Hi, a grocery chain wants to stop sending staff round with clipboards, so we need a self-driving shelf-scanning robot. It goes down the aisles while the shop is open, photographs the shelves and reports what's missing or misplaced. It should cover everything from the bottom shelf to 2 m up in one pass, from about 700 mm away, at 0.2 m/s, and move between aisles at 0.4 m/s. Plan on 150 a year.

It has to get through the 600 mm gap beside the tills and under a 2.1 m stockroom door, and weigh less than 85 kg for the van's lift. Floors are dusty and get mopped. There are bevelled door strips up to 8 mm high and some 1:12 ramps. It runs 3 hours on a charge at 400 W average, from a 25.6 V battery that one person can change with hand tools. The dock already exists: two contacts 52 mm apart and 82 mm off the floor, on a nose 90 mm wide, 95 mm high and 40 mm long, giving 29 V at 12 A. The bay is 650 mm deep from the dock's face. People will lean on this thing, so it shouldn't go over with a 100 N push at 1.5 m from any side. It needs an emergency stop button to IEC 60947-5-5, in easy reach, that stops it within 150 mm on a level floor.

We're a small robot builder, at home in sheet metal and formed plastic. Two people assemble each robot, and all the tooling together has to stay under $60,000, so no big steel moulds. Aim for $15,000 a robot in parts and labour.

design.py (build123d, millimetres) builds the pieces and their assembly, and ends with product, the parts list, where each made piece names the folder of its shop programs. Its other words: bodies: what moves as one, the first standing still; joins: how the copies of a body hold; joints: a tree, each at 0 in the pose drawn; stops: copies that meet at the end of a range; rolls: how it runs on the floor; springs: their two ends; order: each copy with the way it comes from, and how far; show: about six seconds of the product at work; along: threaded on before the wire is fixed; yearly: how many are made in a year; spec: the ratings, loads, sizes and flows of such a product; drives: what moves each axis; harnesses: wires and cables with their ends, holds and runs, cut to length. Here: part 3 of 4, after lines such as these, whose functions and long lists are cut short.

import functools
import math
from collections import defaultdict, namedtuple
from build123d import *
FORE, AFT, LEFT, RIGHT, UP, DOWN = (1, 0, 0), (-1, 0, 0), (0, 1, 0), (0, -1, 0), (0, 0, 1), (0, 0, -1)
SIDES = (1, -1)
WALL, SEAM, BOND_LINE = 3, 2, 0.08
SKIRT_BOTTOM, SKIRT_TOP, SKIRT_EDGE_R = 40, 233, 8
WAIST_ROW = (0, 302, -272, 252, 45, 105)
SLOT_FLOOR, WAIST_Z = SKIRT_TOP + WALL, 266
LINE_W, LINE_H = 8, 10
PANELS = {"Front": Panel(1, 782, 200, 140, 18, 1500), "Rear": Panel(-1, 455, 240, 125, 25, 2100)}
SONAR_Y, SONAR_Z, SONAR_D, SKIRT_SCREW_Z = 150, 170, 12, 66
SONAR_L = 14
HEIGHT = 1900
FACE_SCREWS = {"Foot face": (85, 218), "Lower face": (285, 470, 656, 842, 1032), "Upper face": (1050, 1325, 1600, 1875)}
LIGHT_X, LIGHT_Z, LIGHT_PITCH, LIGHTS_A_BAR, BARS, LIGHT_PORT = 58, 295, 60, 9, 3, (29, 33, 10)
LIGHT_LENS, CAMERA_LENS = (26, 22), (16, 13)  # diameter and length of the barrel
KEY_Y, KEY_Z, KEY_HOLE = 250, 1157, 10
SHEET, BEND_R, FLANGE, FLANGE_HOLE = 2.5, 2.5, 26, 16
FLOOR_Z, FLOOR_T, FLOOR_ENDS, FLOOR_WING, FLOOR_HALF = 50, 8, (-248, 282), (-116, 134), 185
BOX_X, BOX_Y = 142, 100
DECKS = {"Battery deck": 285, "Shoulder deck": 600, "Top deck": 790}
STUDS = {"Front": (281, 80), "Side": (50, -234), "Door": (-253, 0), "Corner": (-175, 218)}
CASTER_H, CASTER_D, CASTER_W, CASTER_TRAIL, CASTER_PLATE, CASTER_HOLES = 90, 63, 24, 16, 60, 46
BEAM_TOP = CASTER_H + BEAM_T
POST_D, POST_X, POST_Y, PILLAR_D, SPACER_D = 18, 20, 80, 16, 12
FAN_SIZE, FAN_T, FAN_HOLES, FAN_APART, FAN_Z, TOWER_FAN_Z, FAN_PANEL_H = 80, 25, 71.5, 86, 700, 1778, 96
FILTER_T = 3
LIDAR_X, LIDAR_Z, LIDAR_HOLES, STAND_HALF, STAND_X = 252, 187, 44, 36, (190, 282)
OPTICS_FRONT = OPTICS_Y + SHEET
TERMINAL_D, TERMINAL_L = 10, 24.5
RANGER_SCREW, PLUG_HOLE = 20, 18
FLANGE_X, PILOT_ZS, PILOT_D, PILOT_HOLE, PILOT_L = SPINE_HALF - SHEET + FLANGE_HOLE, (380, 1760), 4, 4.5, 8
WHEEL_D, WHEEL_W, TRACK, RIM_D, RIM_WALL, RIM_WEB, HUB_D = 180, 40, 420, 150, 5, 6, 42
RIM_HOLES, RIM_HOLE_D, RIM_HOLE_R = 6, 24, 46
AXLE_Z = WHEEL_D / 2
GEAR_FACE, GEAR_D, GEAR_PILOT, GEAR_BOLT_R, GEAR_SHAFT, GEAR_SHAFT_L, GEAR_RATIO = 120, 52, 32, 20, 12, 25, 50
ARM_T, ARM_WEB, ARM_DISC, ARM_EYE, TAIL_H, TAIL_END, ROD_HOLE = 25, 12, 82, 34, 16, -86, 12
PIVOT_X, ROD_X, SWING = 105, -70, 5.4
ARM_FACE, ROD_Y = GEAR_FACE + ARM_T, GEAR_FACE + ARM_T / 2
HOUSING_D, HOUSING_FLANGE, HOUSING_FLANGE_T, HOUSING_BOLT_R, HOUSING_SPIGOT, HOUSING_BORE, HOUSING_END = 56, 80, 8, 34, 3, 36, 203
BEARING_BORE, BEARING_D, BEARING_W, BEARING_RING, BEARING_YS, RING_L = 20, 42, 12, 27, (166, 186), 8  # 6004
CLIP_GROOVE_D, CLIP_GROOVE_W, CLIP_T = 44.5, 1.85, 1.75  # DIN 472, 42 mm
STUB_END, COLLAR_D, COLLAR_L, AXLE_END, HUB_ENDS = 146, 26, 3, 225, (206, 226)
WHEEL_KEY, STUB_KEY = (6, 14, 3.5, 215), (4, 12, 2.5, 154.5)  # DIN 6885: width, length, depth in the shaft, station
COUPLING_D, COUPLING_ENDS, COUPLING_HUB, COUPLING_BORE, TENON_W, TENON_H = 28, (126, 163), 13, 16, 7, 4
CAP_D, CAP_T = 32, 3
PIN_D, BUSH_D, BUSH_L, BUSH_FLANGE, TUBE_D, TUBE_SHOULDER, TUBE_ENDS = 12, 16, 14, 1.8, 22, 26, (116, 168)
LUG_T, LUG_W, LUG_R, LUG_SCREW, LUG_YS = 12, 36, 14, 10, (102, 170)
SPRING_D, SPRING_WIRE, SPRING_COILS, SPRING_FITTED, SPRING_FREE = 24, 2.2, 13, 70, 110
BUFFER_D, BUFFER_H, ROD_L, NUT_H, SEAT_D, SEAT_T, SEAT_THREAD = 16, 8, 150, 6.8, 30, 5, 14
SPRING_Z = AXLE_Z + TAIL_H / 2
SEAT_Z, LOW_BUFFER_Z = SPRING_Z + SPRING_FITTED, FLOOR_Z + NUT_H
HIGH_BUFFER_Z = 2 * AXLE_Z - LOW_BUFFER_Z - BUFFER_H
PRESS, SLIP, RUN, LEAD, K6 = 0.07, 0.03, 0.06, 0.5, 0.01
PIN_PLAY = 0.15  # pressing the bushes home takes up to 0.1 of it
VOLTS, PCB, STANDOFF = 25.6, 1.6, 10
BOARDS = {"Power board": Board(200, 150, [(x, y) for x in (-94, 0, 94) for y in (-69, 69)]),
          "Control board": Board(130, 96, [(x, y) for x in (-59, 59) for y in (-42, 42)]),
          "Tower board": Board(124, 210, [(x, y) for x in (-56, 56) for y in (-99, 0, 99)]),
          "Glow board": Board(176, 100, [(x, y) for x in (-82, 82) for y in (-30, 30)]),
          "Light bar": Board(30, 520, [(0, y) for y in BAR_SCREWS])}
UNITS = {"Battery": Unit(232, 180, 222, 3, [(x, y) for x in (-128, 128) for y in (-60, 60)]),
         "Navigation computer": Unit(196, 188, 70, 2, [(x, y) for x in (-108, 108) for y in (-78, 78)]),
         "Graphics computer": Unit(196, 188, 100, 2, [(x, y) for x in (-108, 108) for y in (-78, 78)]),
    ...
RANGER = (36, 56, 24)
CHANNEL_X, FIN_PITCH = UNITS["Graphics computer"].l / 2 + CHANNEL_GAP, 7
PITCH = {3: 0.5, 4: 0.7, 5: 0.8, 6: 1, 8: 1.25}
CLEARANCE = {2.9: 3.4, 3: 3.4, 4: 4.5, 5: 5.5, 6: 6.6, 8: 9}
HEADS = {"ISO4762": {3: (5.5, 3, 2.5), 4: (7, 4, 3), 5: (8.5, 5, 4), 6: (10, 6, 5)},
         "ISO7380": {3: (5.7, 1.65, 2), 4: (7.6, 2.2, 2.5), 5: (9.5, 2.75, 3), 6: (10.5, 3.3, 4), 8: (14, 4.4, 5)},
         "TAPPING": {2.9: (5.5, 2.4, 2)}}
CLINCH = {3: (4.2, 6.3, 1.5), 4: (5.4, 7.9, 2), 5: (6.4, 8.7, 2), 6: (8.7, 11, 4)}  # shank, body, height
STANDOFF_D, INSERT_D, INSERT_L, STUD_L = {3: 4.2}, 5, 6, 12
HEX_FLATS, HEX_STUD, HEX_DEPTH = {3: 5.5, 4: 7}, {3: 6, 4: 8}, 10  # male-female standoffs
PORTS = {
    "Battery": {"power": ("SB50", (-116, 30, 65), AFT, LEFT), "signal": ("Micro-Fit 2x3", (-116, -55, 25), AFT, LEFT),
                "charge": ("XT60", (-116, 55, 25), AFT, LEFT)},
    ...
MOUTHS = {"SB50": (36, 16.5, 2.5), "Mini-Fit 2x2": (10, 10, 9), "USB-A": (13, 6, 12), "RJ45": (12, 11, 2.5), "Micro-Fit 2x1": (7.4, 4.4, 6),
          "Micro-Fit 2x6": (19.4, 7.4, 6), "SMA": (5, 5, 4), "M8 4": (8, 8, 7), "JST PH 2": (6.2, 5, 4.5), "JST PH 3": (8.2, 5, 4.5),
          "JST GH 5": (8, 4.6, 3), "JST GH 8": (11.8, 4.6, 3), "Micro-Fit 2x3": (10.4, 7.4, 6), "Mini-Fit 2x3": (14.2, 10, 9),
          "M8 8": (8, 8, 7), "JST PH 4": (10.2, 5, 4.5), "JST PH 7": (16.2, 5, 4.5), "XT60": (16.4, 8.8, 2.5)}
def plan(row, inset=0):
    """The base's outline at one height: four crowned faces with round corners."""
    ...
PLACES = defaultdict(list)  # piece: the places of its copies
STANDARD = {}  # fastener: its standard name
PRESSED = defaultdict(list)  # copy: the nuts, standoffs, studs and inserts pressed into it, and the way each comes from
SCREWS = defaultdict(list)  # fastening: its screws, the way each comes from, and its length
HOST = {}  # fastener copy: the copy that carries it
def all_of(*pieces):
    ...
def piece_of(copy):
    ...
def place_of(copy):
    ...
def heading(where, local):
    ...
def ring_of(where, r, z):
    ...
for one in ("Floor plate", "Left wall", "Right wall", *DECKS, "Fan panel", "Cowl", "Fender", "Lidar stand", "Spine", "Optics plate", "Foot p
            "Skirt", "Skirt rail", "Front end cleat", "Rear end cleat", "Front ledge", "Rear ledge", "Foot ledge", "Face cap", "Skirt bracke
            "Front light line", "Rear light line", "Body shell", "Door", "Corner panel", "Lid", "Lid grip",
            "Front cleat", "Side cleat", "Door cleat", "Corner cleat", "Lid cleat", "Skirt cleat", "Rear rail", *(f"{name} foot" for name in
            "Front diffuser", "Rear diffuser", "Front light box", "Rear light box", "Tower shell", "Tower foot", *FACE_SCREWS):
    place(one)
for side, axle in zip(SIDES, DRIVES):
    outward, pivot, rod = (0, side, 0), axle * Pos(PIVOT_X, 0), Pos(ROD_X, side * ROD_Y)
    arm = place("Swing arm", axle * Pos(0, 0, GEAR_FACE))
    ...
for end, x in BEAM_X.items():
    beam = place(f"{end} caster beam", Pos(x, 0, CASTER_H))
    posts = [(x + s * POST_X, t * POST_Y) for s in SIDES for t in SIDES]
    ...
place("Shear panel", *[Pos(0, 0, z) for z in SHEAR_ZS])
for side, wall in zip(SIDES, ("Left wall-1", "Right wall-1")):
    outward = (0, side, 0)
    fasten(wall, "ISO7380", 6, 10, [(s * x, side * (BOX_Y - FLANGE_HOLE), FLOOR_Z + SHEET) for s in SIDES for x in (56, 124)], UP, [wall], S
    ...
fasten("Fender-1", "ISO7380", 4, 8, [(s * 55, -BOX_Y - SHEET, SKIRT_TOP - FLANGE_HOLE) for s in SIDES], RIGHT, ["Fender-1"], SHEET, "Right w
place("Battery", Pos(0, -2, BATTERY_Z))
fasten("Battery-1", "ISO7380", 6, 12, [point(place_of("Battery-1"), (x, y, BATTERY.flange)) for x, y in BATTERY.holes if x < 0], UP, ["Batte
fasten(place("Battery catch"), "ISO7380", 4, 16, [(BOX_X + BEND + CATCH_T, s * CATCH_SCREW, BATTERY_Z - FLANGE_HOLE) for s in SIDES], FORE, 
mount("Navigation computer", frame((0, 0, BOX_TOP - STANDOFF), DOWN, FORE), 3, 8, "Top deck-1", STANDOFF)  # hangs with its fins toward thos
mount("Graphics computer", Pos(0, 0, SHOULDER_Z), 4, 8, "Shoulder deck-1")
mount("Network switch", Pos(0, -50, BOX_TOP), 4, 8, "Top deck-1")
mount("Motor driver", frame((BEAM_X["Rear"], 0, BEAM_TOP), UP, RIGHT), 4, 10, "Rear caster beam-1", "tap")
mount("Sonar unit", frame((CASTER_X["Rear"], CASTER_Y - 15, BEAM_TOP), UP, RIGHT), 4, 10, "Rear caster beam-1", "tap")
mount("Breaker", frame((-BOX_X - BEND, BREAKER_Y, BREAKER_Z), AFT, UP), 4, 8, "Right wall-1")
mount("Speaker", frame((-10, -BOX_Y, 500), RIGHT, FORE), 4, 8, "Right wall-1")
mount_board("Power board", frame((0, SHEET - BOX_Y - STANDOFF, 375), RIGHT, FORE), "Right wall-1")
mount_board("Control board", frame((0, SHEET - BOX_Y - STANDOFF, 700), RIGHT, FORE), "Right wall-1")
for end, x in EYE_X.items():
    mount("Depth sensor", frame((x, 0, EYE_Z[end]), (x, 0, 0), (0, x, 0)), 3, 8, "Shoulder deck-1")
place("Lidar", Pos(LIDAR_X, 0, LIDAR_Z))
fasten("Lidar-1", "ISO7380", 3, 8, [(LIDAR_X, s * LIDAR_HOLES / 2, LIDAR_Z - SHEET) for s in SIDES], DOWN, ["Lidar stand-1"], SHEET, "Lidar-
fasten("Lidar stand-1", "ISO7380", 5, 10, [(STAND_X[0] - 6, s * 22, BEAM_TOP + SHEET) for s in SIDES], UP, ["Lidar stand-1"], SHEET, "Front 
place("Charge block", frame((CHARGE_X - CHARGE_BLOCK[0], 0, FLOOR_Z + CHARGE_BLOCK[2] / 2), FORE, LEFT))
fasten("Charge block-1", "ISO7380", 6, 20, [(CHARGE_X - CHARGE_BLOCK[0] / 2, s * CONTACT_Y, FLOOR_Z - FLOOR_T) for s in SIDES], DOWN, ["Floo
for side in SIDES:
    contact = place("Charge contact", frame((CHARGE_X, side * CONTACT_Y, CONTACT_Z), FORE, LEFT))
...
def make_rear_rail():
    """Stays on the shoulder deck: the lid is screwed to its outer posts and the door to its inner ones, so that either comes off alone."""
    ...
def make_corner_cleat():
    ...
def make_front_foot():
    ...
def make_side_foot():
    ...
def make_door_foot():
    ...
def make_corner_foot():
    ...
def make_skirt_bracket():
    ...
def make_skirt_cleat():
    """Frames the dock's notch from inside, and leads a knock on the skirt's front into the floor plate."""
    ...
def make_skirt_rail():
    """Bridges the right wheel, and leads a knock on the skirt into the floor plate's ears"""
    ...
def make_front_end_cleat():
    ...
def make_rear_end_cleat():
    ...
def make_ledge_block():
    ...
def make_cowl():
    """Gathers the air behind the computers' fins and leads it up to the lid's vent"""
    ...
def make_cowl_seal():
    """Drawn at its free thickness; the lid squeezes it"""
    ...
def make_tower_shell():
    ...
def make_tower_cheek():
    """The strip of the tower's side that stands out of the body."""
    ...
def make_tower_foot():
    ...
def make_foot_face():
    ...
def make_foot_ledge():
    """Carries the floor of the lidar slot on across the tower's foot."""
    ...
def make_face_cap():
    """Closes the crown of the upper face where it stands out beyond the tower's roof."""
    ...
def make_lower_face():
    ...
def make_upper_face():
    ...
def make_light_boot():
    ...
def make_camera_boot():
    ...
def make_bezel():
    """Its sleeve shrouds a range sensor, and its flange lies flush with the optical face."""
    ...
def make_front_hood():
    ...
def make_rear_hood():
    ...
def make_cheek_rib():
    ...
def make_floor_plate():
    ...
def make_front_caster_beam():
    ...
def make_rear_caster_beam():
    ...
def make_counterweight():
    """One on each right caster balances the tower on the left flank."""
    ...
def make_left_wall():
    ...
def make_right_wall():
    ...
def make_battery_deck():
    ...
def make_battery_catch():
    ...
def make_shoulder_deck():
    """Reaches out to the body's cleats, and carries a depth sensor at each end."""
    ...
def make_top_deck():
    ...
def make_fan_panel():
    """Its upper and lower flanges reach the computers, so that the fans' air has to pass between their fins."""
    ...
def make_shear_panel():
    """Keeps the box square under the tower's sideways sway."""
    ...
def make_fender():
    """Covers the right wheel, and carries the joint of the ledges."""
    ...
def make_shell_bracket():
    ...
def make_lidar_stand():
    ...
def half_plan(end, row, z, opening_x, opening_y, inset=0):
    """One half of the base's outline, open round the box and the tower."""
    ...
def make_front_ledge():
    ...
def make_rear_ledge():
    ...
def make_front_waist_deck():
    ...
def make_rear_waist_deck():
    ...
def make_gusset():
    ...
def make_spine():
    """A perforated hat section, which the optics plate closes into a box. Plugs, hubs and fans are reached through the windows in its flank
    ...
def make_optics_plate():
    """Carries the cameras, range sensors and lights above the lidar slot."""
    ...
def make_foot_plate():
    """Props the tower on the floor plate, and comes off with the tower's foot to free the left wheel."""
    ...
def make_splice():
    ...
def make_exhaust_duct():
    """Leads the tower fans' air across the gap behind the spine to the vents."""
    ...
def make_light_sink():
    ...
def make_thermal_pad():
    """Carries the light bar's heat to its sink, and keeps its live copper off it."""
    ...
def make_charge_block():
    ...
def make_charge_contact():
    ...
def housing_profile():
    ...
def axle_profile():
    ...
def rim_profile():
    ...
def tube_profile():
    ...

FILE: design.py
PROFILES = {
    "Axle housing": housing_profile(), "Axle": axle_profile(), "Wheel rim": rim_profile(), "Pivot tube": tube_profile(),
    "Spacer ring": sleeve(BEARING_BORE + 0.2, COLLAR_D, 0, RING_L, 0.3),
    "Hub cap": sleeve(CLEARANCE[8], CAP_D, 0, CAP_T),
    "Pivot pin": sleeve(0, PIN_D - PIN_PLAY, 0, LUG_YS[1] + LUG_T - LUG_YS[0], 1),
    "Pivot bush": [(PIN_D, -BUSH_FLANGE), (TUBE_D - 1, -BUSH_FLANGE), (TUBE_D - 1, 0), (BUSH_D + RUN, 0), (BUSH_D + RUN, BUSH_L - 1), (BUSH_D - 0.6, BUSH_L), (PIN_D, BUSH_L)],
    "Spring seat": [(8.5, HIGH_BUFFER_Z + BUFFER_H - SEAT_Z), (BUFFER_D, HIGH_BUFFER_Z + BUFFER_H - SEAT_Z), (BUFFER_D, -10), (18, -6), (18, 0), (SEAT_D, 0),
                    (SEAT_D, SEAT_T - LEAD), (SEAT_D - 1, SEAT_T), (8, SEAT_T), (8, SEAT_T - SEAT_THREAD), (8.5, SEAT_T - SEAT_THREAD)],
    "Beam post": sleeve(CLEARANCE[6], POST_D, 0, CASTER_H - FLOOR_Z),
    "Terminal post": sleeve(CLEARANCE[4], TERMINAL_D, 0, TERMINAL_L),
    "Pillar": sleeve(0, PILLAR_D, 0, SKIRT_TOP - BEAM_TOP),
    "Slot spacer": sleeve(CLEARANCE[6], SPACER_D, 0, WAIST_Z - SHEET - SLOT_FLOOR),
}


def turned(piece):
    with BuildPart() as part:
        turn(PROFILES[piece])
    return part.part


def keyway(bore_d, key):
    """Width of a hub's keyway, and how far its floor is from the axis."""
    return key[0], bore_d / 2 + key[0] - key[2] + 0.3


def make_axle_housing():
    with BuildPart() as part:
        turn(PROFILES["Axle housing"])
        drill("Axle housing")
    return part.part


def make_axle():
    with BuildPart() as part:
        turn(PROFILES["Axle"])
        for d, (width, length, depth, station) in ((BEARING_BORE, WHEEL_KEY), (GEAR_SHAFT, STUB_KEY)):
            with BuildSketch(Plane.YZ.offset(d / 2 - depth)):
                with Locations((0, station - BEARING_YS[0])):
                    SlotOverall(length, width, rotation=90)
            extrude(amount=depth, mode=Mode.SUBTRACT)
        drill("Axle")
    return part.part


def make_wheel_rim():
    width, floor = keyway(BEARING_BORE, WHEEL_KEY)
    with BuildPart() as part:
        turn(PROFILES["Wheel rim"])
        with BuildSketch(Plane.XY.offset(HUB_ENDS[0] - TRACK / 2 + RIM_WEB)):
            Circle(RIM_D / 2 - RIM_WALL - 1)
            Circle(HUB_D / 2, mode=Mode.SUBTRACT)
        extrude(amount=WHEEL_W, mode=Mode.SUBTRACT)
        with PolarLocations(RIM_HOLE_R, RIM_HOLES):
            Hole(RIM_HOLE_D / 2)
        slab((0, floor), (-width / 2, width / 2), (-WHEEL_W, WHEEL_W), Mode.SUBTRACT)
    return part.part


def arm_outline():
    with BuildSketch() as outline:
        Circle(ARM_DISC / 2)
        SlotCenterPoint((PIVOT_X / 2, 0), (PIVOT_X, 0), ARM_EYE)
        with Locations((TAIL_END / 2, 0)):
            RectangleRounded(-TAIL_END, TAIL_H, 2)
        fillet([v for v in outline.vertices() if abs(math.hypot(v.X, v.Y) - ARM_DISC / 2) < 0.01 and abs(v.Y) > 1], 10)
    return outline.sketch


def make_swing_arm():
    with BuildPart() as part:
        extrude(arm_outline(), ARM_T)
        disc(GEAR_PILOT, 0, ARM_T, Mode.SUBTRACT)
        disc(HOUSING_D, ARM_WEB, ARM_T, Mode.SUBTRACT)
        with Locations((PIVOT_X, 0)):
            Hole(TUBE_D / 2)
        with Locations(Plane((ROD_X, 0, ARM_T / 2), z_dir=LEFT)):
            disc(ROD_HOLE, -TAIL_H, TAIL_H, Mode.SUBTRACT)
        drill("Swing arm")
    return part.part


def lug_outline():
    with BuildSketch() as outline:
        with Locations((0, FLOOR_Z - AXLE_Z)):
            Rectangle(LUG_W, AXLE_Z - FLOOR_Z + LUG_R, align=(Align.CENTER, Align.MIN))
        fillet(outline.vertices().group_by(Axis.Y)[-1], 12)
    return outline.sketch


def make_pivot_lug():
    with BuildPart() as part:
        extrude(lug_outline(), LUG_T)
        Hole(PIN_D / 2)
        drill("Pivot lug")
    return part.part


def make_pillar():
    with BuildPart() as part:
        turn(PROFILES["Pillar"])
        drill("Pillar")
    return part.part


def make_pivot_tube():
    return turned("Pivot tube")


def make_pivot_bush():
    return turned("Pivot bush")


def make_pivot_pin():
    return turned("Pivot pin")


def make_spacer_ring():
    return turned("Spacer ring")


def make_hub_cap():
    return turned("Hub cap")


def make_spring_seat():
    return turned("Spring seat")


def make_terminal_post():
    return turned("Terminal post")


def make_beam_post():
    return turned("Beam post")


def make_slot_spacer():
    return turned("Slot spacer")


def ring(inside, outside, z0, z1):
    with BuildPart() as part:
        disc(outside, z0, z1)
        if inside:
            disc(inside, z0, z1, Mode.SUBTRACT)
    return part.part


def make_spring():
    return ring(SPRING_D - 2 * SPRING_WIRE, SPRING_D, 0, SPRING_FITTED)


def make_buffer():
    return ring(8.5, BUFFER_D, 0, BUFFER_H)


# ================================================================ circuit boards, bare
def bare_board(piece):
    board = BOARDS[piece]
    with BuildPart() as part:
        with BuildSketch():
            Rectangle(board.w, board.h)
            with Locations(*board.holes):
                Circle(1.6, mode=Mode.SUBTRACT)
        extrude(amount=PCB)
    return part.part


def make_power_board():
    return bare_board("Power board")


def make_control_board():
    return bare_board("Control board")


def make_tower_board():
    return bare_board("Tower board")


def make_glow_board():
    return bare_board("Glow board")


def make_light_bar():
    return bare_board("Light bar")

# ================================================================ bought units
def sockets(piece):
    for kind, at, out, row in PORTS.get(piece, {}).values():
        wide, high, deep = MOUTHS[kind]
        with Locations(Plane(at, x_dir=row, z_dir=out)):
            if kind in ("SMA", "M8 4", "M8 8"):
                disc(wide, -deep, 0, Mode.SUBTRACT)
            else:
                slab((-wide / 2, wide / 2), (-high / 2, high / 2), (-deep, 0), Mode.SUBTRACT)


def flanged_case(piece, hole, fins=0):
    unit = UNITS[piece]
    with BuildSketch() as case:
        RectangleRounded(unit.l, unit.w, 3)
    with BuildSketch() as plate:
        RectangleRounded(2 * max(x for x, y in unit.holes) + 2.6 * hole, unit.w, 3)
        with Locations(*unit.holes):
            Circle(hole / 2, mode=Mode.SUBTRACT)
    extrude(case.sketch, unit.h)
    extrude(plate.sketch, unit.flange)
    if fins:
        with Locations((0, 0, unit.h)), GridLocations(0, FIN_PITCH, 1, (unit.w - 6) // FIN_PITCH):
            Box(unit.l, FIN_PITCH - 2, 2 * fins, mode=Mode.SUBTRACT)
    sockets(piece)
    return unit


def cased(piece, hole, fins=0):
    with BuildPart() as part:
        flanged_case(piece, hole, fins)
    return part.part


def make_battery():
    with BuildPart() as part:
        unit = flanged_case("Battery", CLEARANCE[6])
        slab((-65, 65), (-12, 12), (unit.h, unit.h + 34))  # carrying handle
        slab((-55, 55), (-12, 12), (unit.h, unit.h + 26), Mode.SUBTRACT)
    return part.part


def make_navigation_computer():
    return cased("Navigation computer", CLEARANCE[3], fins=26)


def make_graphics_computer():
    return cased("Graphics computer", CLEARANCE[4], fins=44)


def make_network_switch():
    return cased("Network switch", CLEARANCE[4])


def make_motor_driver():
    return cased("Motor driver", CLEARANCE[4])


def make_sonar_unit():
    return cased("Sonar unit", CLEARANCE[4])


def make_camera_hub():
    return cased("Camera hub", CLEARANCE[3])


def make_depth_sensor():
    with BuildPart() as part:
        unit = flanged_case("Depth sensor", CLEARANCE[3])
        with GridLocations(22, 0, 2, 1):
            disc(9, unit.h - 0.5, unit.h, Mode.SUBTRACT)
    return part.part


def make_camera():
    d, length = CAMERA_LENS
    with BuildPart() as part:
        unit = flanged_case("Camera", CLEARANCE[3])
        disc(d, unit.h, unit.h + length)  # lens on an M12 x 0.5 mount
        disc(11, unit.h + length - 1, unit.h + length, Mode.SUBTRACT)
    return part.part


def make_range_sensor():
    with BuildPart() as part:
        Box(*RANGER, align=BASE)
        with GridLocations(0, 22, 1, 2):
            disc(15, RANGER[2] - 1, RANGER[2], Mode.SUBTRACT)
        with GridLocations(0, 2 * RANGER_SCREW, 1, 2):
            disc(3, 0, 8, Mode.SUBTRACT)
        sockets("Range sensor")
    return part.part


def make_collimator():
    """A solid lens, whose holder is stuck down all round the LED."""
    d, length = LIGHT_LENS
    with BuildPart() as part:
        turn([(0, 5), (11, 5), (11, 0), (d, 0), (d, length), (d - 2, length), (d - 2, length - 0.5), (0, length - 0.5)])
    return part.part


def make_speaker():
    with BuildPart() as part:
        unit = flanged_case("Speaker", CLEARANCE[4])
        with Locations((-22, 0, unit.h)):
            disc(72, 0, 2)
            with Locations((0, 0, -10)):
                Cone(12, 32, 12, align=BASE, mode=Mode.SUBTRACT)
    return part.part


BREAKER_STUDS = [(-15, -12), (15, -12)]


def make_breaker():
    with BuildPart() as part:
        unit = flanged_case("Breaker", CLEARANCE[4])
        with Locations(*BREAKER_STUDS):
            disc(6, unit.h, unit.h + 12)
        slab((-16, 16), (8, 18), (unit.h, unit.h + 10))
    return part.part


def make_lidar():
    with BuildPart() as part:
        with BuildSketch():
            RectangleRounded(60, 60, 6)
        extrude(amount=46)
        turn([(0, 46), (56, 46), (56, 52), (50, 54), (54, 74), (56, 76), (56, 84), (52, 86), (0, 86)])
        with GridLocations(0, LIDAR_HOLES, 1, 2):
            disc(3, 0, 8, Mode.SUBTRACT)
        sockets("Lidar")
    return part.part


def make_fan():
    """80 mm frame, holes on a 71.5 mm square."""
    with BuildPart() as part:
        with BuildSketch():
            RectangleRounded(FAN_SIZE, FAN_SIZE, 4)
            Circle(FAN_SIZE / 2 - 2, mode=Mode.SUBTRACT)
            with GridLocations(FAN_HOLES, FAN_HOLES, 2, 2):
                Circle(CLEARANCE[4] / 2, mode=Mode.SUBTRACT)
        extrude(amount=FAN_T)
        with PolarLocations(0, 2, 45, 180):
            Box(FAN_SIZE, 3, 3, align=BASE)
        disc(32, 0, FAN_T - 2)
        with Locations((0, 0, 14)), PolarLocations(25, 7):
            Box(22, 18, 1.2, rotation=(45, 0, 0))
        with BuildSketch(Plane.XY.offset(FAN_T)):  # finger guard
            for r in range(32, 0, -6):
                Circle(r)
                Circle(r - 1.2, mode=Mode.SUBTRACT)
            with PolarLocations(0, 2, 45, 180):
                Rectangle(FAN_SIZE, 2)
        extrude(amount=-1.2)
    return part.part


def make_fan_filter():
    with BuildPart() as part:
        with BuildSketch():
            RectangleRounded(FAN_SIZE, FAN_SIZE, 4)
            with GridLocations(FAN_HOLES, FAN_HOLES, 2, 2):
                Circle(CLEARANCE[4] / 2, mode=Mode.SUBTRACT)
        extrude(amount=FILTER_T)
        disc(FAN_SIZE - 4, 0, FILTER_T - 1, Mode.SUBTRACT)
        disc(FAN_SIZE - 4, FILTER_T - 0.5, FILTER_T, Mode.SUBTRACT)
    return part.part


def make_antenna():
    with BuildPart() as part:
        with BuildSketch():
            SlotOverall(64, 22)
        extrude(amount=12)
    return part.part


def make_gearmotor():
    """From the flange inward: planetary gearbox, flat motor, brake, encoder."""
    with BuildPart() as part:
        turn([(0, -114), (36, -114), (36, -103), (40, -103), (40, -85), (45, -85), (45, -58), (GEAR_D, -58), (GEAR_D, 0), (GEAR_PILOT - RUN, 0),
              (GEAR_PILOT - RUN, 2.5), (GEAR_PILOT - 1, 3), (GEAR_SHAFT + 0.04, 3), (GEAR_SHAFT + 0.04, -20), (20.1, -20), (20.1, -24.2), (0, -24.2)])
        slab((-29, -12), (-7, 7), (-105, -79))
        with PolarLocations(GEAR_BOLT_R, 4, 45):
            disc(5, -11, 0, Mode.SUBTRACT)
        sockets("Gearmotor")
    return part.part


def make_gearmotor_shaft():
    width, length, depth, _ = STUB_KEY
    with BuildPart() as part:
        turn(sleeve(0, GEAR_SHAFT - SLIP, -24, GEAR_SHAFT_L))
        disc(20, -24.1, -20.1)
        slab((0, GEAR_SHAFT / 2 + width - depth), (0.01 - width / 2, width / 2 - 0.01), (8, 23))
    return part.part


def oldham_hub(angle):
    """Keyed to its shaft. Its tenon slides in the disc, so that gearbox and axle may lie 0.5 out of line without loading each other."""
    width, floor = keyway(GEAR_SHAFT, STUB_KEY)
    with BuildPart() as part:
        turn(sleeve(GEAR_SHAFT, COUPLING_D, 0, COUPLING_HUB))
        slab((0, floor), (-width / 2, width / 2), (0, COUPLING_HUB), Mode.SUBTRACT)
        with BuildSketch(Plane.XY.offset(COUPLING_HUB)):
            Circle(COUPLING_D / 2 - 1)
            Rectangle(COUPLING_D, TENON_W - SLIP, rotation=angle, mode=Mode.INTERSECT)
            Circle(COUPLING_BORE / 2 + 0.2, mode=Mode.SUBTRACT)
        extrude(amount=TENON_H)
        with Locations(Plane((0, 0, COUPLING_HUB / 2), z_dir=AFT)):
            disc(5, 0, COUPLING_D, Mode.SUBTRACT)
    return part.part


def make_motor_hub():
    return oldham_hub(0)


def make_axle_hub():
    return oldham_hub(90)


def make_coupling_disc():
    half = (COUPLING_ENDS[1] - COUPLING_ENDS[0]) / 2 - COUPLING_HUB - 0.2
    with BuildPart() as part:
        turn(sleeve(COUPLING_BORE, COUPLING_D, -half, half))
        for side, angle in zip(SIDES, (90, 0)):
            with Locations((0, 0, side * half)):
                Box(COUPLING_D, TENON_W, 2 * TENON_H, rotation=(0, 0, angle), mode=Mode.SUBTRACT)
    return part.part


def parallel_key(key):
    with BuildPart() as part:
        with BuildSketch(Plane.YZ):
            SlotOverall(key[1] - 0.02, key[0] - 0.02, rotation=90)
        extrude(amount=key[0])
    return part.part


def make_wheel_key():
    return parallel_key(WHEEL_KEY)


def make_coupling_key():
    return parallel_key(STUB_KEY)


def make_bearing_inner_ring():
    return ring(BEARING_BORE, BEARING_RING, 0, BEARING_W)


def make_bearing_outer_ring():
    return ring(BEARING_RING + 0.1, BEARING_D, 0, BEARING_W)


def make_circlip():
    with BuildPart() as part:
        disc(CLIP_GROOVE_D - 0.1, 0, CLIP_T)
        disc(HOUSING_BORE + 1, 0, CLIP_T, Mode.SUBTRACT)
        slab((0, BEARING_D), (-6, 6), (0, CLIP_T), Mode.SUBTRACT)
    return part.part


def make_tyre():
    with BuildPart() as part:
        Cylinder(WHEEL_D / 2, WHEEL_W)
        fillet(part.edges().filter_by(GeomType.CIRCLE), 6)
        Hole(RIM_D / 2)
    return part.part


def make_caster_plate():
    with BuildPart() as part:
        with BuildSketch():
            RectangleRounded(CASTER_PLATE, CASTER_PLATE, 6)
            with GridLocations(CASTER_HOLES, CASTER_HOLES, 2, 2):
                Circle(CLEARANCE[6] / 2, mode=Mode.SUBTRACT)
        extrude(amount=-3)
        turn([(0, -3), (40, -3), (40, -8), (16, -8), (16, -17.1), (22, -17.1), (22, -19), (0, -19)])
    return part.part


def make_caster_fork():
    axle = CASTER_D / 2 - CASTER_H
    with BuildPart() as part:
        disc(44, -17.05, -8.05)
        with BuildSketch(Plane.XZ):
            Polygon((-16, -17), (-CASTER_TRAIL - 9, axle), (9 - CASTER_TRAIL, axle), (16, -17), align=None)
            with Locations((-CASTER_TRAIL, axle)):
                Circle(9.5)
        extrude(amount=CASTER_W / 2 + 2.6, both=True)
        slab((-50, 50), (-CASTER_W / 2 - 0.1, CASTER_W / 2 + 0.1), (-CASTER_H, -17.05), Mode.SUBTRACT)
        disc(16.1, -18, 0, Mode.SUBTRACT)
        with Locations(Plane((-CASTER_TRAIL, 0, axle), z_dir=LEFT)):
            Cylinder(4, CASTER_W + 9)
    return part.part


def make_caster_wheel():
    with BuildPart() as part:
        with Locations(Plane.XZ):
            Cylinder(CASTER_D / 2, CASTER_W - 3)
        fillet(part.edges().filter_by(GeomType.CIRCLE), 5)
        with Locations(Plane.XZ):
            Cylinder(9, CASTER_W)
            Cylinder(4.04, CASTER_W, mode=Mode.SUBTRACT)
    return part.part


def light_line(end):
    with BuildPart() as part:
        extrude(half_plan(end, WAIST_ROW, WAIST_Z, BOX_X, BOX_Y), LINE_H, dir=UP)
        extrude(plan(WAIST_ROW, LINE_W), HEIGHT, dir=UP, mode=Mode.SUBTRACT)
    return part.part


def make_front_light_line():
    return light_line("Front")


def make_rear_light_line():
    return light_line("Rear")


def make_stop_button():
    with BuildPart() as part:
        turn([(0, -21), (19, -21), (19, -11), (22, -11), (22, 0), (29, 0), (29, 4), (18, 4), (18, 11), (38, 13), (38, 19), (30, 23), (0, 24)])
    return part.part


def make_key_switch():
    """Its barrel ends just behind the hole in the tower's rear side."""
    with BuildPart() as part:
        unit = flanged_case("Key switch", CLEARANCE[3])
        with Locations(Plane((0, -unit.w / 2, KEY_Y - OPTICS_FRONT), x_dir=FORE, z_dir=RIGHT)):
            disc(12, 0, 1.8)
            slab((-3.2, 3.2), (-0.8, 0.8), (-12, 2), Mode.SUBTRACT)
    return part.part


def make_stop_button_nut():
    return ring(22, 29, -5, 0)


def make_sonar():
    """The bead of its rubber sleeve snaps in behind the skirt."""
    neck, bead = SONAR_D - 0.1, -WALL - 0.4
    with BuildPart() as part:
        turn([(0, -SONAR_L), (SONAR_D - 1, -SONAR_L), (SONAR_D - 1, bead - 4), (SONAR_D + 0.7, bead), (neck, bead), (neck, 0.05), (SONAR_D + 2.5, 0.05),
              (SONAR_D + 1.5, 1.2), (SONAR_D - 2, 1.2), (SONAR_D - 2, 0.8), (0, 0.8)])
    return part.part


def edge_trim(piece):
    (w, h, r), skin = TRIMS[piece][0], 1.2
    with BuildPart() as part:
        for grow, z0, z1 in ((-0.02, -SHEET / 2, SHEET / 2), (1.5, SHEET / 2, SHEET / 2 + skin), (1.5, -SHEET / 2 - skin, -SHEET / 2)):
            with BuildSketch(Plane.XY.offset(z0)):
                RectangleRounded(w + 2 * grow, h + 2 * grow, r + grow)
                RectangleRounded(w - 2 * skin, h - 2 * skin, r - skin, mode=Mode.SUBTRACT)
            extrude(amount=z1 - z0)
    return part.part


def make_lower_window_trim():
    return edge_trim("Lower window trim")


def make_upper_window_trim():
    return edge_trim("Upper window trim")


def make_pilot_pin():
    """Its knurled shank clinches into the sheet, up to the head."""
    shank = PILOT_HOLE + PRESS
    with BuildPart() as part:
        turn([(0, 0), (shank, 0), (shank, SHEET), (PILOT_D, SHEET), (PILOT_D, PILOT_L - 2), (PILOT_D - 1.2, PILOT_L), (0, PILOT_L)])
        disc(PILOT_HOLE + 2, -0.6, 0)
    return part.part


def make_spring_rod():
    return ring(0, 8, -ROD_L, 0)


def make_jam_nut():
    with BuildPart() as part:
        with BuildSketch():
            RegularPolygon(6.5, 6, major_radius=False)
            Circle(4, mode=Mode.SUBTRACT)
        extrude(amount=NUT_H)
    return part.part


def make_fastener(piece):
    standard, size = STANDARD[piece].split()
    d, length = ([float(v) for v in size.lstrip("M").split("x")] + [0])[:2]
    if standard == "STANDOFF":
        return ring(d, STANDOFF_D[d], 0, length)
    if standard == "INSERT":
        return ring(d, INSERT_D, -length, 0)
    if standard in ("STUD", "ISO4026"):
        return ring(0, d, 0, length if standard == "STUD" else -length)
    with BuildPart() as part:
        if standard == "CLINCH":
            shank, body, high = CLINCH[d]
            turn([(d, -0.9), (shank, -0.9), (shank, 0), (body, 0), (body, high), (d, high)])
        elif standard == "HEX":
            with BuildSketch():
                RegularPolygon(HEX_FLATS[d] / 2, 6, major_radius=False)
            extrude(amount=length)
            disc(d, -HEX_STUD[d], 0)
            disc(d, length - HEX_DEPTH, length, Mode.SUBTRACT)
        else:
            head, high, key = HEADS[standard][d]
            crown = [(head, high)] if standard == "ISO4762" else [(head, 0.15 * high), (0.9 * head, 0.4 * high), (0.45 * head, high)]
            turn([(0, -length), (d, -length), (d, 0), (head, 0), *crown, (0, high)])
            with BuildSketch(Plane.XY.offset(high)):
                RegularPolygon(key / 2, 6, major_radius=False)
            extrude(amount=-0.55 * high, mode=Mode.SUBTRACT)
    return part.part


def copies(piece, shape):
    return [where * shape for where in PLACES[piece]]


if __name__ == "__main__":
    assembly = Compound(children=[
        *copies("Floor plate", make_floor_plate()),  # Floor plate
        *copies("Left wall", make_left_wall()),  # Left wall
        *copies("Right wall", make_right_wall()),  # Right wall
        *copies("Battery deck", make_battery_deck()),  # Battery deck
        *copies("Shoulder deck", make_shoulder_deck()),  # Shoulder deck
        *copies("Top deck", make_top_deck()),  # Top deck
        *copies("Fan panel", make_fan_panel()),  # Fan panel
        *copies("Cowl", make_cowl()),  # Cowl
        *copies("Cowl seal", make_cowl_seal()),  # Cowl seal
        *copies("Shear panel", make_shear_panel()),  # Shear panel
        *copies("Fender", make_fender()),  # Fender
        *copies("Lidar stand", make_lidar_stand()),  # Lidar stand
        *copies("Spine", make_spine()),  # Spine
        *copies("Optics plate", make_optics_plate()),  # Optics plate
        *copies("Foot plate", make_foot_plate()),  # Foot plate
        *copies("Exhaust duct", make_exhaust_duct()),  # Exhaust duct
        *copies("Skirt", make_skirt()),  # Skirt
        *copies("Skirt rail", make_skirt_rail()),  # Skirt rail
        *copies("Front end cleat", make_front_end_cleat()),  # Front end cleat
        *copies("Rear end cleat", make_rear_end_cleat()),  # Rear end cleat
        *copies("Ledge block", make_ledge_block()),  # Ledge block
        *copies("Front ledge", make_front_ledge()),  # Front ledge
        *copies("Rear ledge", make_rear_ledge()),  # Rear ledge
        *copies("Foot ledge", make_foot_ledge()),  # Foot ledge
        *copies("Face cap", make_face_cap()),  # Face cap
        *copies("Skirt bracket", make_skirt_bracket()),  # Skirt bracket
        *copies("Front waist deck", make_front_waist_deck()),  # Front waist deck
        *copies("Rear waist deck", make_rear_waist_deck()),  # Rear waist deck
        *copies("Front light line", make_front_light_line()),  # Front light line
        *copies("Rear light line", make_rear_light_line()),  # Rear light line
        *copies("Body shell", make_body_shell()),  # Body shell
        *copies("Door", make_door()),  # Door
        *copies("Corner panel", make_corner_panel()),  # Corner panel
        *copies("Lid", make_lid()),  # Lid
        *copies("Lid grip", make_lid_grip()),  # Lid grip
        *copies("Front cleat", make_front_cleat()),  # Front cleat
        *copies("Side cleat", make_side_cleat()),  # Side cleat
        *copies("Door cleat", make_door_cleat()),  # Door cleat
        *copies("Corner cleat", make_corner_cleat()),  # Corner cleat
        *copies("Lid cleat", make_lid_cleat()),  # Lid cleat
        *copies("Skirt cleat", make_skirt_cleat()),  # Skirt cleat
        *copies("Rear rail", make_rear_rail()),  # Rear rail
        *copies("Front foot", make_front_foot()),  # Front foot
        *copies("Side foot", make_side_foot()),  # Side foot
        *copies("Door foot", make_door_foot()),  # Door foot
        *copies("Corner foot", make_corner_foot()),  # Corner foot
        *copies("Front diffuser", make_front_diffuser()),  # Front diffuser
        *copies("Rear diffuser", make_rear_diffuser()),  # Rear diffuser
        *copies("Front light box", make_front_light_box()),  # Front light box
        *copies("Rear light box", make_rear_light_box()),  # Rear light box
        *copies("Tower shell", make_tower_shell()),  # Tower shell
        *copies("Tower foot", make_tower_foot()),  # Tower foot
        *copies("Foot face", make_foot_face()),  # Foot face
        *copies("Lower face", make_lower_face()),  # Lower face
        *copies("Upper face", make_upper_face()),  # Upper face
        *copies("Swing arm", make_swing_arm()),  # Swing arm
        *copies("Gearmotor", make_gearmotor()),  # Gearmotor
        *copies("Gearmotor shaft", make_gearmotor_shaft()),  # Gearmotor shaft
        *copies("Axle housing", make_axle_housing()),  # Axle housing
        *copies("Bearing outer ring", make_bearing_outer_ring()),  # Bearing outer ring
        *copies("Bearing inner ring", make_bearing_inner_ring()),  # Bearing inner ring
        *copies("Spacer ring", make_spacer_ring()),  # Spacer ring
        *copies("Circlip", make_circlip()),  # Circlip
        *copies("Axle", make_axle()),  # Axle
        *copies("Wheel key", make_wheel_key()),  # Wheel key
        *copies("Coupling key", make_coupling_key()),  # Coupling key
        *copies("Motor hub", make_motor_hub()),  # Motor hub
        *copies("Axle hub", make_axle_hub()),  # Axle hub
        *copies("Coupling disc", make_coupling_disc()),  # Coupling disc
        *copies("Wheel rim", make_wheel_rim()),  # Wheel rim
        *copies("Tyre", make_tyre()),  # Tyre
        *copies("Hub cap", make_hub_cap()),  # Hub cap
        *copies("Pivot tube", make_pivot_tube()),  # Pivot tube
        *copies("Pivot bush", make_pivot_bush()),  # Pivot bush
        *copies("Pivot pin", make_pivot_pin()),  # Pivot pin
        *copies("Pivot lug", make_pivot_lug()),  # Pivot lug
        *copies("Spring rod", make_spring_rod()),  # Spring rod
        *copies("Jam nut", make_jam_nut()),  # Jam nut
        *copies("Buffer", make_buffer()),  # Buffer
        *copies("Spring", make_spring()),  # Spring
        *copies("Spring seat", make_spring_seat()),  # Spring seat
        *copies("Front caster beam", make_front_caster_beam()),  # Front caster beam
        *copies("Rear caster beam", make_rear_caster_beam()),  # Rear caster beam
        *copies("Counterweight", make_counterweight()),  # Counterweight
        *copies("Beam post", make_beam_post()),  # Beam post
        *copies("Caster plate", make_caster_plate()),  # Caster plate
        *copies("Caster fork", make_caster_fork()),  # Caster fork
        *copies("Caster wheel", make_caster_wheel()),  # Caster wheel
        *copies("Pillar", make_pillar()),  # Pillar
        *copies("Slot spacer", make_slot_spacer()),  # Slot spacer
        *copies("Fan", make_fan()),  # Fan
        *copies("Fan filter", make_fan_filter()),  # Fan filter
        *copies("Shell bracket", make_shell_bracket()),  # Shell bracket
        *copies("Battery", make_battery()),  # Battery
        *copies("Battery catch", make_battery_catch()),  # Battery catch
        *copies("Navigation computer", make_navigation_computer()),  # Navigation computer
        *copies("Graphics computer", make_graphics_computer()),  # Graphics computer
        *copies("Network switch", make_network_switch()),  # Network switch
        *copies("Motor driver", make_motor_driver()),  # Motor driver
        *copies("Breaker", make_breaker()),  # Breaker
        *copies("Speaker", make_speaker()),  # Speaker
        *copies("Power board", make_power_board()),  # Power board
        *copies("Control board", make_control_board()),  # Control board
        *copies("Depth sensor", make_depth_sensor()),  # Depth sensor
        *copies("Lidar", make_lidar()),  # Lidar
        *copies("Charge block", make_charge_block()),  # Charge block
        *copies("Charge contact", make_charge_contact()),  # Charge contact
        *copies("Terminal post", make_terminal_post()),  # Terminal post
        *copies("Gusset", make_gusset()),  # Gusset
        *copies("Antenna", make_antenna()),  # Antenna
        *copies("Splice", make_splice()),  # Splice
        *copies("Tower cheek", make_tower_cheek()),  # Tower cheek
        *copies("Cheek rib", make_cheek_rib()),  # Cheek rib
        *copies("Tower board", make_tower_board()),  # Tower board
        *copies("Camera", make_camera()),  # Camera
        *copies("Camera hub", make_camera_hub()),  # Camera hub
        *copies("Range sensor", make_range_sensor()),  # Range sensor
        *copies("Bezel", make_bezel()),  # Bezel
        *copies("Light sink", make_light_sink()),  # Light sink
        *copies("Thermal pad", make_thermal_pad()),  # Thermal pad
        *copies("Light bar", make_light_bar()),  # Light bar
        *copies("Collimator", make_collimator()),  # Collimator
        *copies("Light boot", make_light_boot()),  # Light boot
        *copies("Camera boot", make_camera_boot()),  # Camera boot
        *copies("Lower window trim", make_lower_window_trim()),  # Lower window trim
        *copies("Upper window trim", make_upper_window_trim()),  # Upper window trim
        *copies("Front hood", make_front_hood()),  # Front hood
        *copies("Rear hood", make_rear_hood()),  # Rear hood
        *copies("Stop button", make_stop_button()),  # Stop button
        *copies("Stop button nut", make_stop_button_nut()),  # Stop button nut
        *copies("Key switch", make_key_switch()),  # Key switch
        *copies("Pilot pin", make_pilot_pin()),  # Pilot pin
        *copies("Sonar", make_sonar()),  # Sonar
        *copies("Sonar unit", make_sonar_unit()),  # Sonar unit
        *copies("Glow board", make_glow_board()),  # Glow board
        *copies("Button screw M3x12", make_fastener("Button screw M3x12")),  # Button screw M3x12
        *copies("Button screw M3x8", make_fastener("Button screw M3x8")),  # Button screw M3x8
        *copies("Button screw M4x10", make_fastener("Button screw M4x10")),  # Button screw M4x10
        *copies("Button screw M4x12", make_fastener("Button screw M4x12")),  # Button screw M4x12
        *copies("Button screw M4x16", make_fastener("Button screw M4x16")),  # Button screw M4x16
        *copies("Button screw M4x30", make_fastener("Button screw M4x30")),  # Button screw M4x30
        *copies("Button screw M4x35", make_fastener("Button screw M4x35")),  # Button screw M4x35
        *copies("Button screw M4x8", make_fastener("Button screw M4x8")),  # Button screw M4x8
        *copies("Button screw M5x10", make_fastener("Button screw M5x10")),  # Button screw M5x10
        *copies("Button screw M6x10", make_fastener("Button screw M6x10")),  # Button screw M6x10
        *copies("Button screw M6x12", make_fastener("Button screw M6x12")),  # Button screw M6x12
        *copies("Button screw M6x20", make_fastener("Button screw M6x20")),  # Button screw M6x20
        *copies("Button screw M6x45", make_fastener("Button screw M6x45")),  # Button screw M6x45
        *copies("Button screw M8x16", make_fastener("Button screw M8x16")),  # Button screw M8x16
        *copies("Cap screw M4x25", make_fastener("Cap screw M4x25")),  # Cap screw M4x25
        *copies("Cap screw M4x30", make_fastener("Cap screw M4x30")),  # Cap screw M4x30
        *copies("Cap screw M5x20", make_fastener("Cap screw M5x20")),  # Cap screw M5x20
        *copies("Cap screw M6x55", make_fastener("Cap screw M6x55")),  # Cap screw M6x55
        *copies("Clinch nut M3", make_fastener("Clinch nut M3")),  # Clinch nut M3
        *copies("Clinch nut M4", make_fastener("Clinch nut M4")),  # Clinch nut M4
        *copies("Clinch nut M5", make_fastener("Clinch nut M5")),  # Clinch nut M5
        *copies("Clinch nut M6", make_fastener("Clinch nut M6")),  # Clinch nut M6
        *copies("Hex standoff M3x40", make_fastener("Hex standoff M3x40")),  # Hex standoff M3x40
        *copies("Hex standoff M4x30", make_fastener("Hex standoff M4x30")),  # Hex standoff M4x30
        *copies("Hex standoff M4x35", make_fastener("Hex standoff M4x35")),  # Hex standoff M4x35
        *copies("Insert M4", make_fastener("Insert M4")),  # Insert M4
        *copies("Set screw M5x6", make_fastener("Set screw M5x6")),  # Set screw M5x6
        *copies("Standoff M3x10", make_fastener("Standoff M3x10")),  # Standoff M3x10
        *copies("Stud M4", make_fastener("Stud M4")),  # Stud M4
        *copies("Tapping screw 2.9x9.5", make_fastener("Tapping screw 2.9x9.5")),  # Tapping screw 2.9x9.5
    ])


# ================================================================ the product
ALLOY, SHEET_ALLOY, NYLON = "aluminium 6061-T6", "aluminium 5052-H32", "PA12"
WHITE, BLACK = "#e9e9e4 plastic", "black plastic"

MADE = [
    ("ABS", WHITE, ["Body shell", "Door", "Corner panel", "Lid", "Tower shell", "Tower cheek", "Face cap"]),
    ("ABS", "#3b3e43 plastic", ["Skirt"]),
    ("ABS", BLACK, ["Front ledge", "Rear ledge", "Foot ledge", "Bezel", "Cowl", *FACE_SCREWS]),
    ("acrylic", "#a9c8ff plastic", ["Front diffuser", "Rear diffuser"]),
    (NYLON, "#e9e9e4 paint", ["Lid grip", "Front hood", "Rear hood", "Tower foot"]),
    (NYLON, BLACK, ["Side cleat", "Door cleat", "Corner cleat", "Skirt cleat", "Rear rail", *(f"{name} foot" for name in STUDS), "Skirt bracket", "Cheek rib",
                    "Skirt rail", "Front end cleat", "Rear end cleat", "Ledge block", "Exhaust duct", "Battery catch"]),
    (NYLON, "white plastic", ["Front light box", "Rear light box", "Front cleat", "Lid cleat"]),
    (SHEET_ALLOY, "aluminium", ["Left wall", "Right wall", *DECKS, "Fan panel", "Shear panel", "Fender", "Shell bracket", "Lidar stand", "Gusset", "Spine"]),
    (SHEET_ALLOY, "black anodised aluminium", ["Front waist deck", "Rear waist deck", "Optics plate", "Foot plate", "Splice"]),
    (ALLOY, "aluminium", ["Floor plate", "Front caster beam", "Rear caster beam", "Beam post", "Pillar", "Swing arm", "Pivot lug", "Pivot tube", "Axle housing", "Wheel rim", "Spring seat"]),
    ("aluminium 6063-T6", "black anodised aluminium", ["Light sink"]),
    ("steel C45", "blackened steel", ["Axle"]),
    ("mild steel S235", "blackened steel", ["Counterweight"]),
    ("stainless steel 303", "stainless steel", ["Pivot pin", "Spacer ring", "Hub cap"]),
    ("acetal (POM)", BLACK, ["Pivot bush", "Slot spacer", "Charge block"]),
    ("brass C360", "brass", ["Terminal post"]),
    ("copper", "nickel", ["Charge contact"]),
    ("spring steel", "steel", ["Spring"]),
    ("rubber", "black rubber", ["Buffer"]),
    ("foam", "black rubber", ["Cowl seal"]),
    ("silicone", "black rubber", ["Light boot", "Camera boot"]),  # 40 Shore A
    ("silicone", "grey rubber", ["Thermal pad"]),  # ceramic-filled, 3 W/m K
    ("FR4", "#b5201c plastic", ["Power board", "Control board", "Tower board"]),
    ("FR4", "white plastic", ["Glow board", "Light bar"]),
]


def thread(male, d, start, end, pitch=None):
    return {"male": male, "d": d, "pitch": pitch or PITCH[d], "from": list(start), "to": list(end)}


def bought(name, finish, grams, **more):
    return {"bought": name, "finish": finish, "grams": grams, **more}


# The brakes give 4 N m a wheel: they hold on a 1:12 ramp, and stop the robot in 70 mm without lifting a caster
GEARMOTOR = f"brushless gear motor 24 V 70 W, {GEAR_RATIO}:1, with 0.08 N m spring brake, Hall sensors and 1024-line encoder"
CASTER = f"swivel castor {CASTER_D} mm, polyurethane, sealed races, 60 kg"
BOUGHT = {
    "Gearmotor": bought(GEARMOTOR, "blackened steel", 1050, threads=[thread(False, 5, a, b) for a, b in zip(ring_of(Location(), GEAR_BOLT_R, 0), ring_of(Location(), GEAR_BOLT_R, -11))]),
    "Gearmotor shaft": bought(GEARMOTOR, "steel", 50),
    "Bearing outer ring": {"bought": "BEARING 6004"},
    "Bearing inner ring": {"bought": "BEARING 6004"},
    "Circlip": bought("circlip DIN 472 42 x 1.75", "blackened steel", 5, material="spring steel", flexible=True),
    "Wheel key": bought("parallel key DIN 6885 A 6 x 6 x 14", "steel", 4, material="steel C45"),
    "Coupling key": bought("parallel key DIN 6885 A 4 x 4 x 12", "steel", 1.5, material="steel C45"),
    **{piece: bought(f"Oldham coupling hub {COUPLING_D} mm, 12 mm bore, keyway {way} the tenon, 15 N m", "blackened steel", 50, material="steel C45",
                     threads=[thread(False, 5, (-COUPLING_D / 2, 0, COUPLING_HUB / 2), (-GEAR_SHAFT / 2, 0, COUPLING_HUB / 2))])
       for piece, way in (("Motor hub", "along"), ("Axle hub", "across"))},
    "Coupling disc": bought(f"Oldham coupling disc {COUPLING_D} mm, bored through, 15 N m", "bronze", 28, material="bronze"),
    "Pilot pin": bought(f"self-clinching pilot pin {PILOT_D} x {PILOT_L}, knurled shank", "stainless steel", 1, material="stainless steel 303"),
    "Key switch": bought("key switch with leads, FREE - OFF - ON - START, sprung back from START, 24 V 2 A", BLACK, 35),
    "Tyre": bought("polyurethane tyre 180 x 40 x 150, 80 Shore A", "dark grey rubber", 360, material="TPU"),
    "Spring rod": {"bought": f"ROD M8x{ROD_L}"},
    "Jam nut": {"bought": "ISO4032 M8"},
    "Caster plate": bought(CASTER, "zinc steel", 120),
    "Caster fork": bought(CASTER, "zinc steel", 130),
    "Caster wheel": bought(CASTER, "dark grey rubber", 110),
    "Battery": bought("LiFePO4 battery pack 25.6 V 60 Ah, sockets low on one end, with BMS protection, thermistor, CAN fuel gauge, key input, 30 A fuse, and a separate 15 A charge port, fused and reverse-blocked", BLACK, 13500),
    "Breaker": bought("battery isolator switch and circuit breaker 48 V 25 A, M6 studs", BLACK, 130),
    "Motor driver": bought("two-channel brushless safety motor driver 24 V 2 x 10 A peak with 12 V logic input, two OSSD input pairs, safe stop, direction and speed (SS1, STO, SDI, SLS), "
                           "field-select outputs, brake outputs and release input, CAN", "black anodised aluminium", 240),
    "Sonar unit": bought("two-channel ultrasonic safety evaluation unit with two OSSD outputs, 12 V 2 W", BLACK, 90),
    "Sonar": bought("wide-angle ultrasonic transducer in a snap-in rubber sleeve, with coax lead", BLACK, 6, material="rubber EPDM"),
    "Navigation computer": bought("embedded computer 24 V 60 W", "black anodised aluminium", 1900),
    "Graphics computer": bought("GPU computer with SSD 24 V 150 W", "black anodised aluminium", 3000),
    "Network switch": bought("Wi-Fi router with 6-port gigabit switch 12 V 10 W", "white paint", 380),
    "Antenna": bought("self-adhesive low-profile Wi-Fi antenna with coax lead", BLACK, 20),
    "Speaker": bought("boxed speaker 8 ohm 5 W", BLACK, 280),
    "Fan": bought("fan 80 x 25 mm 12 V 3.6 W with finger guard", BLACK, 80),
    "Fan filter": bought("washable dust filter for an 80 mm fan, nylon mesh in a frame", BLACK, 8),
    "Lidar": bought("planar safety lidar 270 degrees with two OSSD outputs and two field-select input pairs, 12 V 4 W", BLACK, 250, threads=[thread(False, 3, (0, s * LIDAR_HOLES / 2, 0), (0, s * LIDAR_HOLES / 2, 8)) for s in SIDES]),
    "Depth sensor": bought("time-of-flight depth sensor, USB 5 V 1 W", BLACK, 18),
    "Range sensor": bought("shelf range sensor, USB 5 V 1.5 W", BLACK, 55, threads=[thread(False, 3, (0, s * RANGER_SCREW, 0), (0, s * RANGER_SCREW, 8)) for s in SIDES]),
    "Camera": bought("camera with liquid lens and control board, USB 5 V 1.5 W", BLACK, 45),
    "Camera hub": bought("7-port USB to gigabit camera hub with trigger 24 V 3 W", "black anodised aluminium", 90),
    "Collimator": bought("LED collimator lens in a closed self-adhesive holder 26 mm", "#20242a plastic", 9, material="PC"),
    "Front light line": bought("opal silicone LED strip 8 x 10 mm 12 V 5 W", "#a9c8ff plastic", 85, material="silicone"),
    "Rear light line": bought("opal silicone LED strip 8 x 10 mm 12 V 4 W", "#a9c8ff plastic", 75, material="silicone"),
    "Stop button": bought("emergency stop button to IEC 60947-5-5, 22 mm, short body, 2 NC contacts 24 V 3 A", "#c0281e plastic", 30, threads=[thread(True, 22, (0, 0, 0), (0, 0, -11), 1)]),
    "Stop button nut": bought("ring nut M22 x 1", BLACK, 2, threads=[thread(False, 22, (0, 0, 0), (0, 0, -5), 1)]),
    **{piece: bought("EPDM edge trim for 2.5 mm sheet, cut to length", "black rubber", 4, material="rubber EPDM") for piece in TRIMS},
}
PIECES = {piece: {"folder": piece.lower().replace(" ", "_"), "material": material, "finish": finish} for material, finish, pieces in MADE for piece in pieces}
PIECES |= BOUGHT | {piece: {"bought": standard} for piece, standard in STANDARD.items()}
for piece, standard in STANDARD.items():
    if standard.startswith("HEX"):
        d, length = map(int, standard.removeprefix("HEX M").split("x"))
        PIECES[piece] = {"bought": f"hex spacer, male-female, M{d} x {length}", "material": "free-cutting steel 11SMnPb30", "finish": "zinc steel",
                         "threads": [thread(True, d, (0, 0, 0), (0, 0, -HEX_STUD[d])), thread(False, d, (0, 0, length), (0, 0, length - HEX_DEPTH))]}


def nth(k, *pieces):
    """The copies that belong to drive unit k."""
    return [copy for piece in pieces for copy in all_of(piece)[(k - 1) * len(PLACES[piece]) // 2:k * len(PLACES[piece]) // 2]]


def with_fasteners(copies):
    return copies + [fixing for fixing, host in HOST.items() if host in copies]


BODIES, JOINTS, STOPS, SPRINGS, MOTORS, WHEELS = {"chassis": ["Floor plate-1"]}, [], [], [], [], []
JOINS = [[fixing, host, "press"] for host, fixings in PRESSED.items() for fixing, _, _ in fixings]
for k, (side, name) in enumerate(zip(SIDES, ("left", "right")), 1):
    arm, wheel, swing = f"{name} arm", f"{name} wheel", f"{name} suspension"
    BODIES[arm] = with_fasteners(nth(k, "Swing arm", "Gearmotor", "Axle housing", "Bearing outer ring", "Circlip", "Pivot tube", "Pivot bush"))
    BODIES[wheel] = with_fasteners(nth(k, "Axle", "Gearmotor shaft", "Motor hub", "Coupling disc", "Axle hub", "Coupling key", "Bearing inner ring", "Spacer ring", "Wheel key", "Wheel rim", "Tyre", "Hub cap"))
    JOINTS += [{"name": swing, "type": "hinge", "on": "chassis", "moves": arm, "at": [PIVOT_X, side * sum(TUBE_ENDS) / 2, AXLE_Z], "axis": LEFT, "range": [-SWING, SWING]},
               {"name": wheel, "type": "hinge", "on": arm, "moves": wheel, "at": [0, side * TRACK / 2, AXLE_Z], "axis": LEFT}]
    STOPS += [{"joint": swing, "at": at, "between": [f"Swing arm-{k}", buffer]} for at, buffer in zip((-SWING, SWING), nth(k, "Buffer"))]
    SPRINGS.append({"copy": f"Spring-{k}", "from": ["chassis", [ROD_X, side * ROD_Y, SEAT_Z]], "to": [arm, [ROD_X, side * ROD_Y, SPRING_Z]]})
    MOTORS.append({"joint": wheel, "by": nth(k, "Gearmotor", "Gearmotor shaft"), "rated": 4, "peak": 10, "speed": 260, "brake": True})
    WHEELS.append([wheel, f"Tyre-{k}"])
    JOINS += [[f"Pivot tube-{k}", f"Swing arm-{k}", "press"], [f"Tyre-{k}", f"Wheel rim-{k}", "glue"],
              [f"Buffer-{2 * k - 1}", f"Jam nut-{2 * k - 1}", "glue"], [f"Buffer-{2 * k}", f"Spring seat-{k}", "glue"],
              [f"Circlip-{k}", f"Axle housing-{k}", "snap"], *([bush, f"Pivot tube-{k}", "press"] for bush in nth(k, "Pivot bush")),
              *([race, f"Axle-{k}", "press"] for race in nth(k, "Bearing inner ring"))]
for k, name in enumerate(("front left", "front right", "rear left", "rear right"), 1):
    fork, wheel = f"{name} swivel", f"{name} caster"
    BODIES |= {fork: [f"Caster fork-{k}"], wheel: [f"Caster wheel-{k}"]}
    JOINTS += [{"name": fork, "type": "hinge", "on": "chassis", "moves": fork, "at": place_of(f"Caster fork-{k}").position, "axis": UP},
               {"name": wheel, "type": "hinge", "on": fork, "moves": wheel, "at": place_of(f"Caster wheel-{k}").position, "axis": LEFT}]
    WHEELS.append([wheel, f"Caster wheel-{k}"])

# What is bonded to each cover, and the way it comes from
BONDED = {"Body shell": {"Front cleat": AFT, "Side cleat": LEFT, "Front foot": AFT, "Side foot": LEFT},
          "Door": {"Door cleat": FORE, "Door foot": FORE, "Rear light box": FORE},
          "Corner panel": {"Corner cleat": (1, -1, 0), "Corner foot": (1, -1, 0)},
          "Spine": {"Exhaust duct": RIGHT}, "Lid": {"Front light box": AFT, "Lid cleat": AFT, "Lid grip": AFT}, "Cowl": {"Cowl seal": AFT},
          "Skirt": {"Skirt cleat": AFT, "Skirt rail": LEFT, "Front end cleat": RIGHT, "Rear end cleat": RIGHT}, "Foot face": {"Foot ledge": UP}, "Upper face": {"Face cap": UP},
          "Front waist deck": {"Front light line": UP}, "Rear waist deck": {"Rear light line": UP}}
JOINS += [[f"{fitting}-1", f"{cover}-1", "glue"] for cover, fittings in BONDED.items() for fitting in fittings]
JOINS += [[f"{end} diffuser-1", f"{end} light box-1", "glue"] for end in PANELS]
JOINS += [[lens, f"Light bar-{k // LIGHTS_A_BAR + 1}", "glue"] for k, lens in enumerate(all_of("Collimator"))]
JOINS += [[trim, sheet, "snap"] for piece, (_, sheet) in TRIMS.items() for trim in all_of(piece)]
JOINS += [[antenna, "Spine-1", "glue"] for antenna in all_of("Antenna")]
JOINS += [[sonar, "Skirt-1", "snap"] for sonar in all_of("Sonar")] + [[block, "Skirt-1", "glue"] for block in all_of("Ledge block")]
JOINS += [[collar, barrel, "press"] for collar, barrel in zip(all_of("Light boot", "Camera boot"), all_of("Collimator", "Camera"))]


# ---------------------------------------------------------------- order of assembly
def put(copies, way=None, travel=40, **more):
    step = {"put": [copies] if isinstance(copies, str) else copies, **more}
    return [step | {"from": list(way), "travel": travel} if way else step]


def batches(fixings):
    """One step for all the fasteners that come from one side."""
    ways = defaultdict(list)
    for copy, way, length in fixings:
        ways[tuple(round(v, 5) + 0.0 for v in way), length + 2].append(copy)
    return [step for (way, travel), copies in ways.items() for step in put(copies, way, travel)]


def screws(*names):
    return batches([screw for name in names for screw in SCREWS[name]])


def aside(name, steps, way=None, travel=40, **more):
    return [{"group": name, "steps": steps}] + put(f"@{name}", way, travel, **more)


def prepared(copy):
    """A piece with all that is pressed into it or bonded onto it."""
    steps = put(copy) + batches(PRESSED[copy])
    for trim in all_of(*(piece for piece, (_, sheet) in TRIMS.items() if sheet == copy)):
        steps += put(trim, heading(place_of(trim), UP), 10)
    for fitting, way in BONDED.get(piece_of(copy), {}).items():
        steps += fit(f"{fitting}-1", way, 30)
    return steps


def fit(copy, way=None, travel=40, carrying=(), **more):
    """Prepares a piece, puts it in its place and drives its screws."""
    steps = prepared(copy) + list(carrying)
    placing = aside(f"{copy} unit", steps, way, travel, **more) if len(steps) > 1 else put(copy, way, travel, **more)
    return placing + screws(copy)


def each(copies, way, travel=40):
    return put(copies, way, travel) + screws(*copies)


def drive_unit(k, side):
    out, back = (0, side, 0), (0, -side, 0)
    one = lambda piece, i=0: nth(k, piece)[i]
    bearing = lambda i: put([one("Bearing outer ring", i), one("Bearing inner ring", i)], out, 70)
    axle = put(one("Axle")) + put(one("Coupling key"), FORE, 10) + fit(one("Axle hub"), back)
    motor = put(nth(k, "Gearmotor", "Gearmotor shaft")) + fit(one("Motor hub"), out)
    cartridge = (put(one("Axle housing")) + bearing(0) + aside(f"axle {k}", axle, back, 100) + put(one("Spacer ring"), out, 70) + bearing(1)
                 + put(one("Circlip"), out) + put(one("Spacer ring", 1), out) + put(one("Wheel key"), FORE, 10))
    steps = (put(one("Swing arm")) + put(one("Pivot tube"), back, 60) + put(one("Pivot bush"), back, 20) + put(one("Pivot bush", 1), out, 20)
             + aside(f"motor {k}", motor, back) + screws(one("Gearmotor")) + put(one("Coupling disc"), out)
             + aside(f"cartridge {k}", cartridge, out) + screws(one("Axle housing"))
             + aside(f"wheel {k}", put(one("Wheel rim")) + put(one("Tyre"), out, 50), out, 50) + fit(one("Hub cap"), out, 10)
             + put(one("Pivot pin"), back, 90) + fit(one("Pivot lug"), back, 20) + fit(one("Pivot lug", 1), out, 20))
    return aside(f"drive {k}", steps, UP, 150) + screws(one("Swing arm"))


def suspension(k):
    low, high = nth(k, "Buffer")
    seat = put(f"Spring seat-{k}") + put(high, DOWN, 10)
    return (put(f"Spring-{k}", UP, 110) + aside(f"spring seat {k}", seat, UP, 90) + put(nth(k, "Jam nut")[1], UP, 25))


def caster_beam(k, end):
    casters = [step for j in (2 * k - 1, 2 * k) for step in put([f"Caster {part}-{j}" for part in ("plate", "fork", "wheel")], DOWN) + screws(f"Caster plate-{j}")]
    return put(nth(k, "Beam post"), UP) + fit(f"{end} caster beam-1", UP, 150, each(nth(k, "Pillar"), UP) + put(f"Counterweight-{k}", UP) + casters)


def glow(end, k):
    way = PANELS[end].way
    return put(f"{end} diffuser-1", (way, 0, 0), 20) + fit(f"Glow board-{k}", -GLOW[end].z_dir, 20)


def hooded(end):
    sensors = [copy for copy in all_of("Depth sensor") if HOST[SCREWS[copy][0][0]] == f"{end} hood-1"]
    eyes = [step for copy in sensors for step in fit(copy, heading(place_of(copy), DOWN), 12)]
    return fit(f"{end} hood-1", heading(place_of(f"{end} hood-1"), UP), 20, eyes)


STOP_BUTTONS = [step for button, nut in zip(all_of("Stop button"), all_of("Stop button nut"))
                for step in put(button, heading(place_of(button), UP)) + put(nut, heading(place_of(nut), DOWN), 25)]
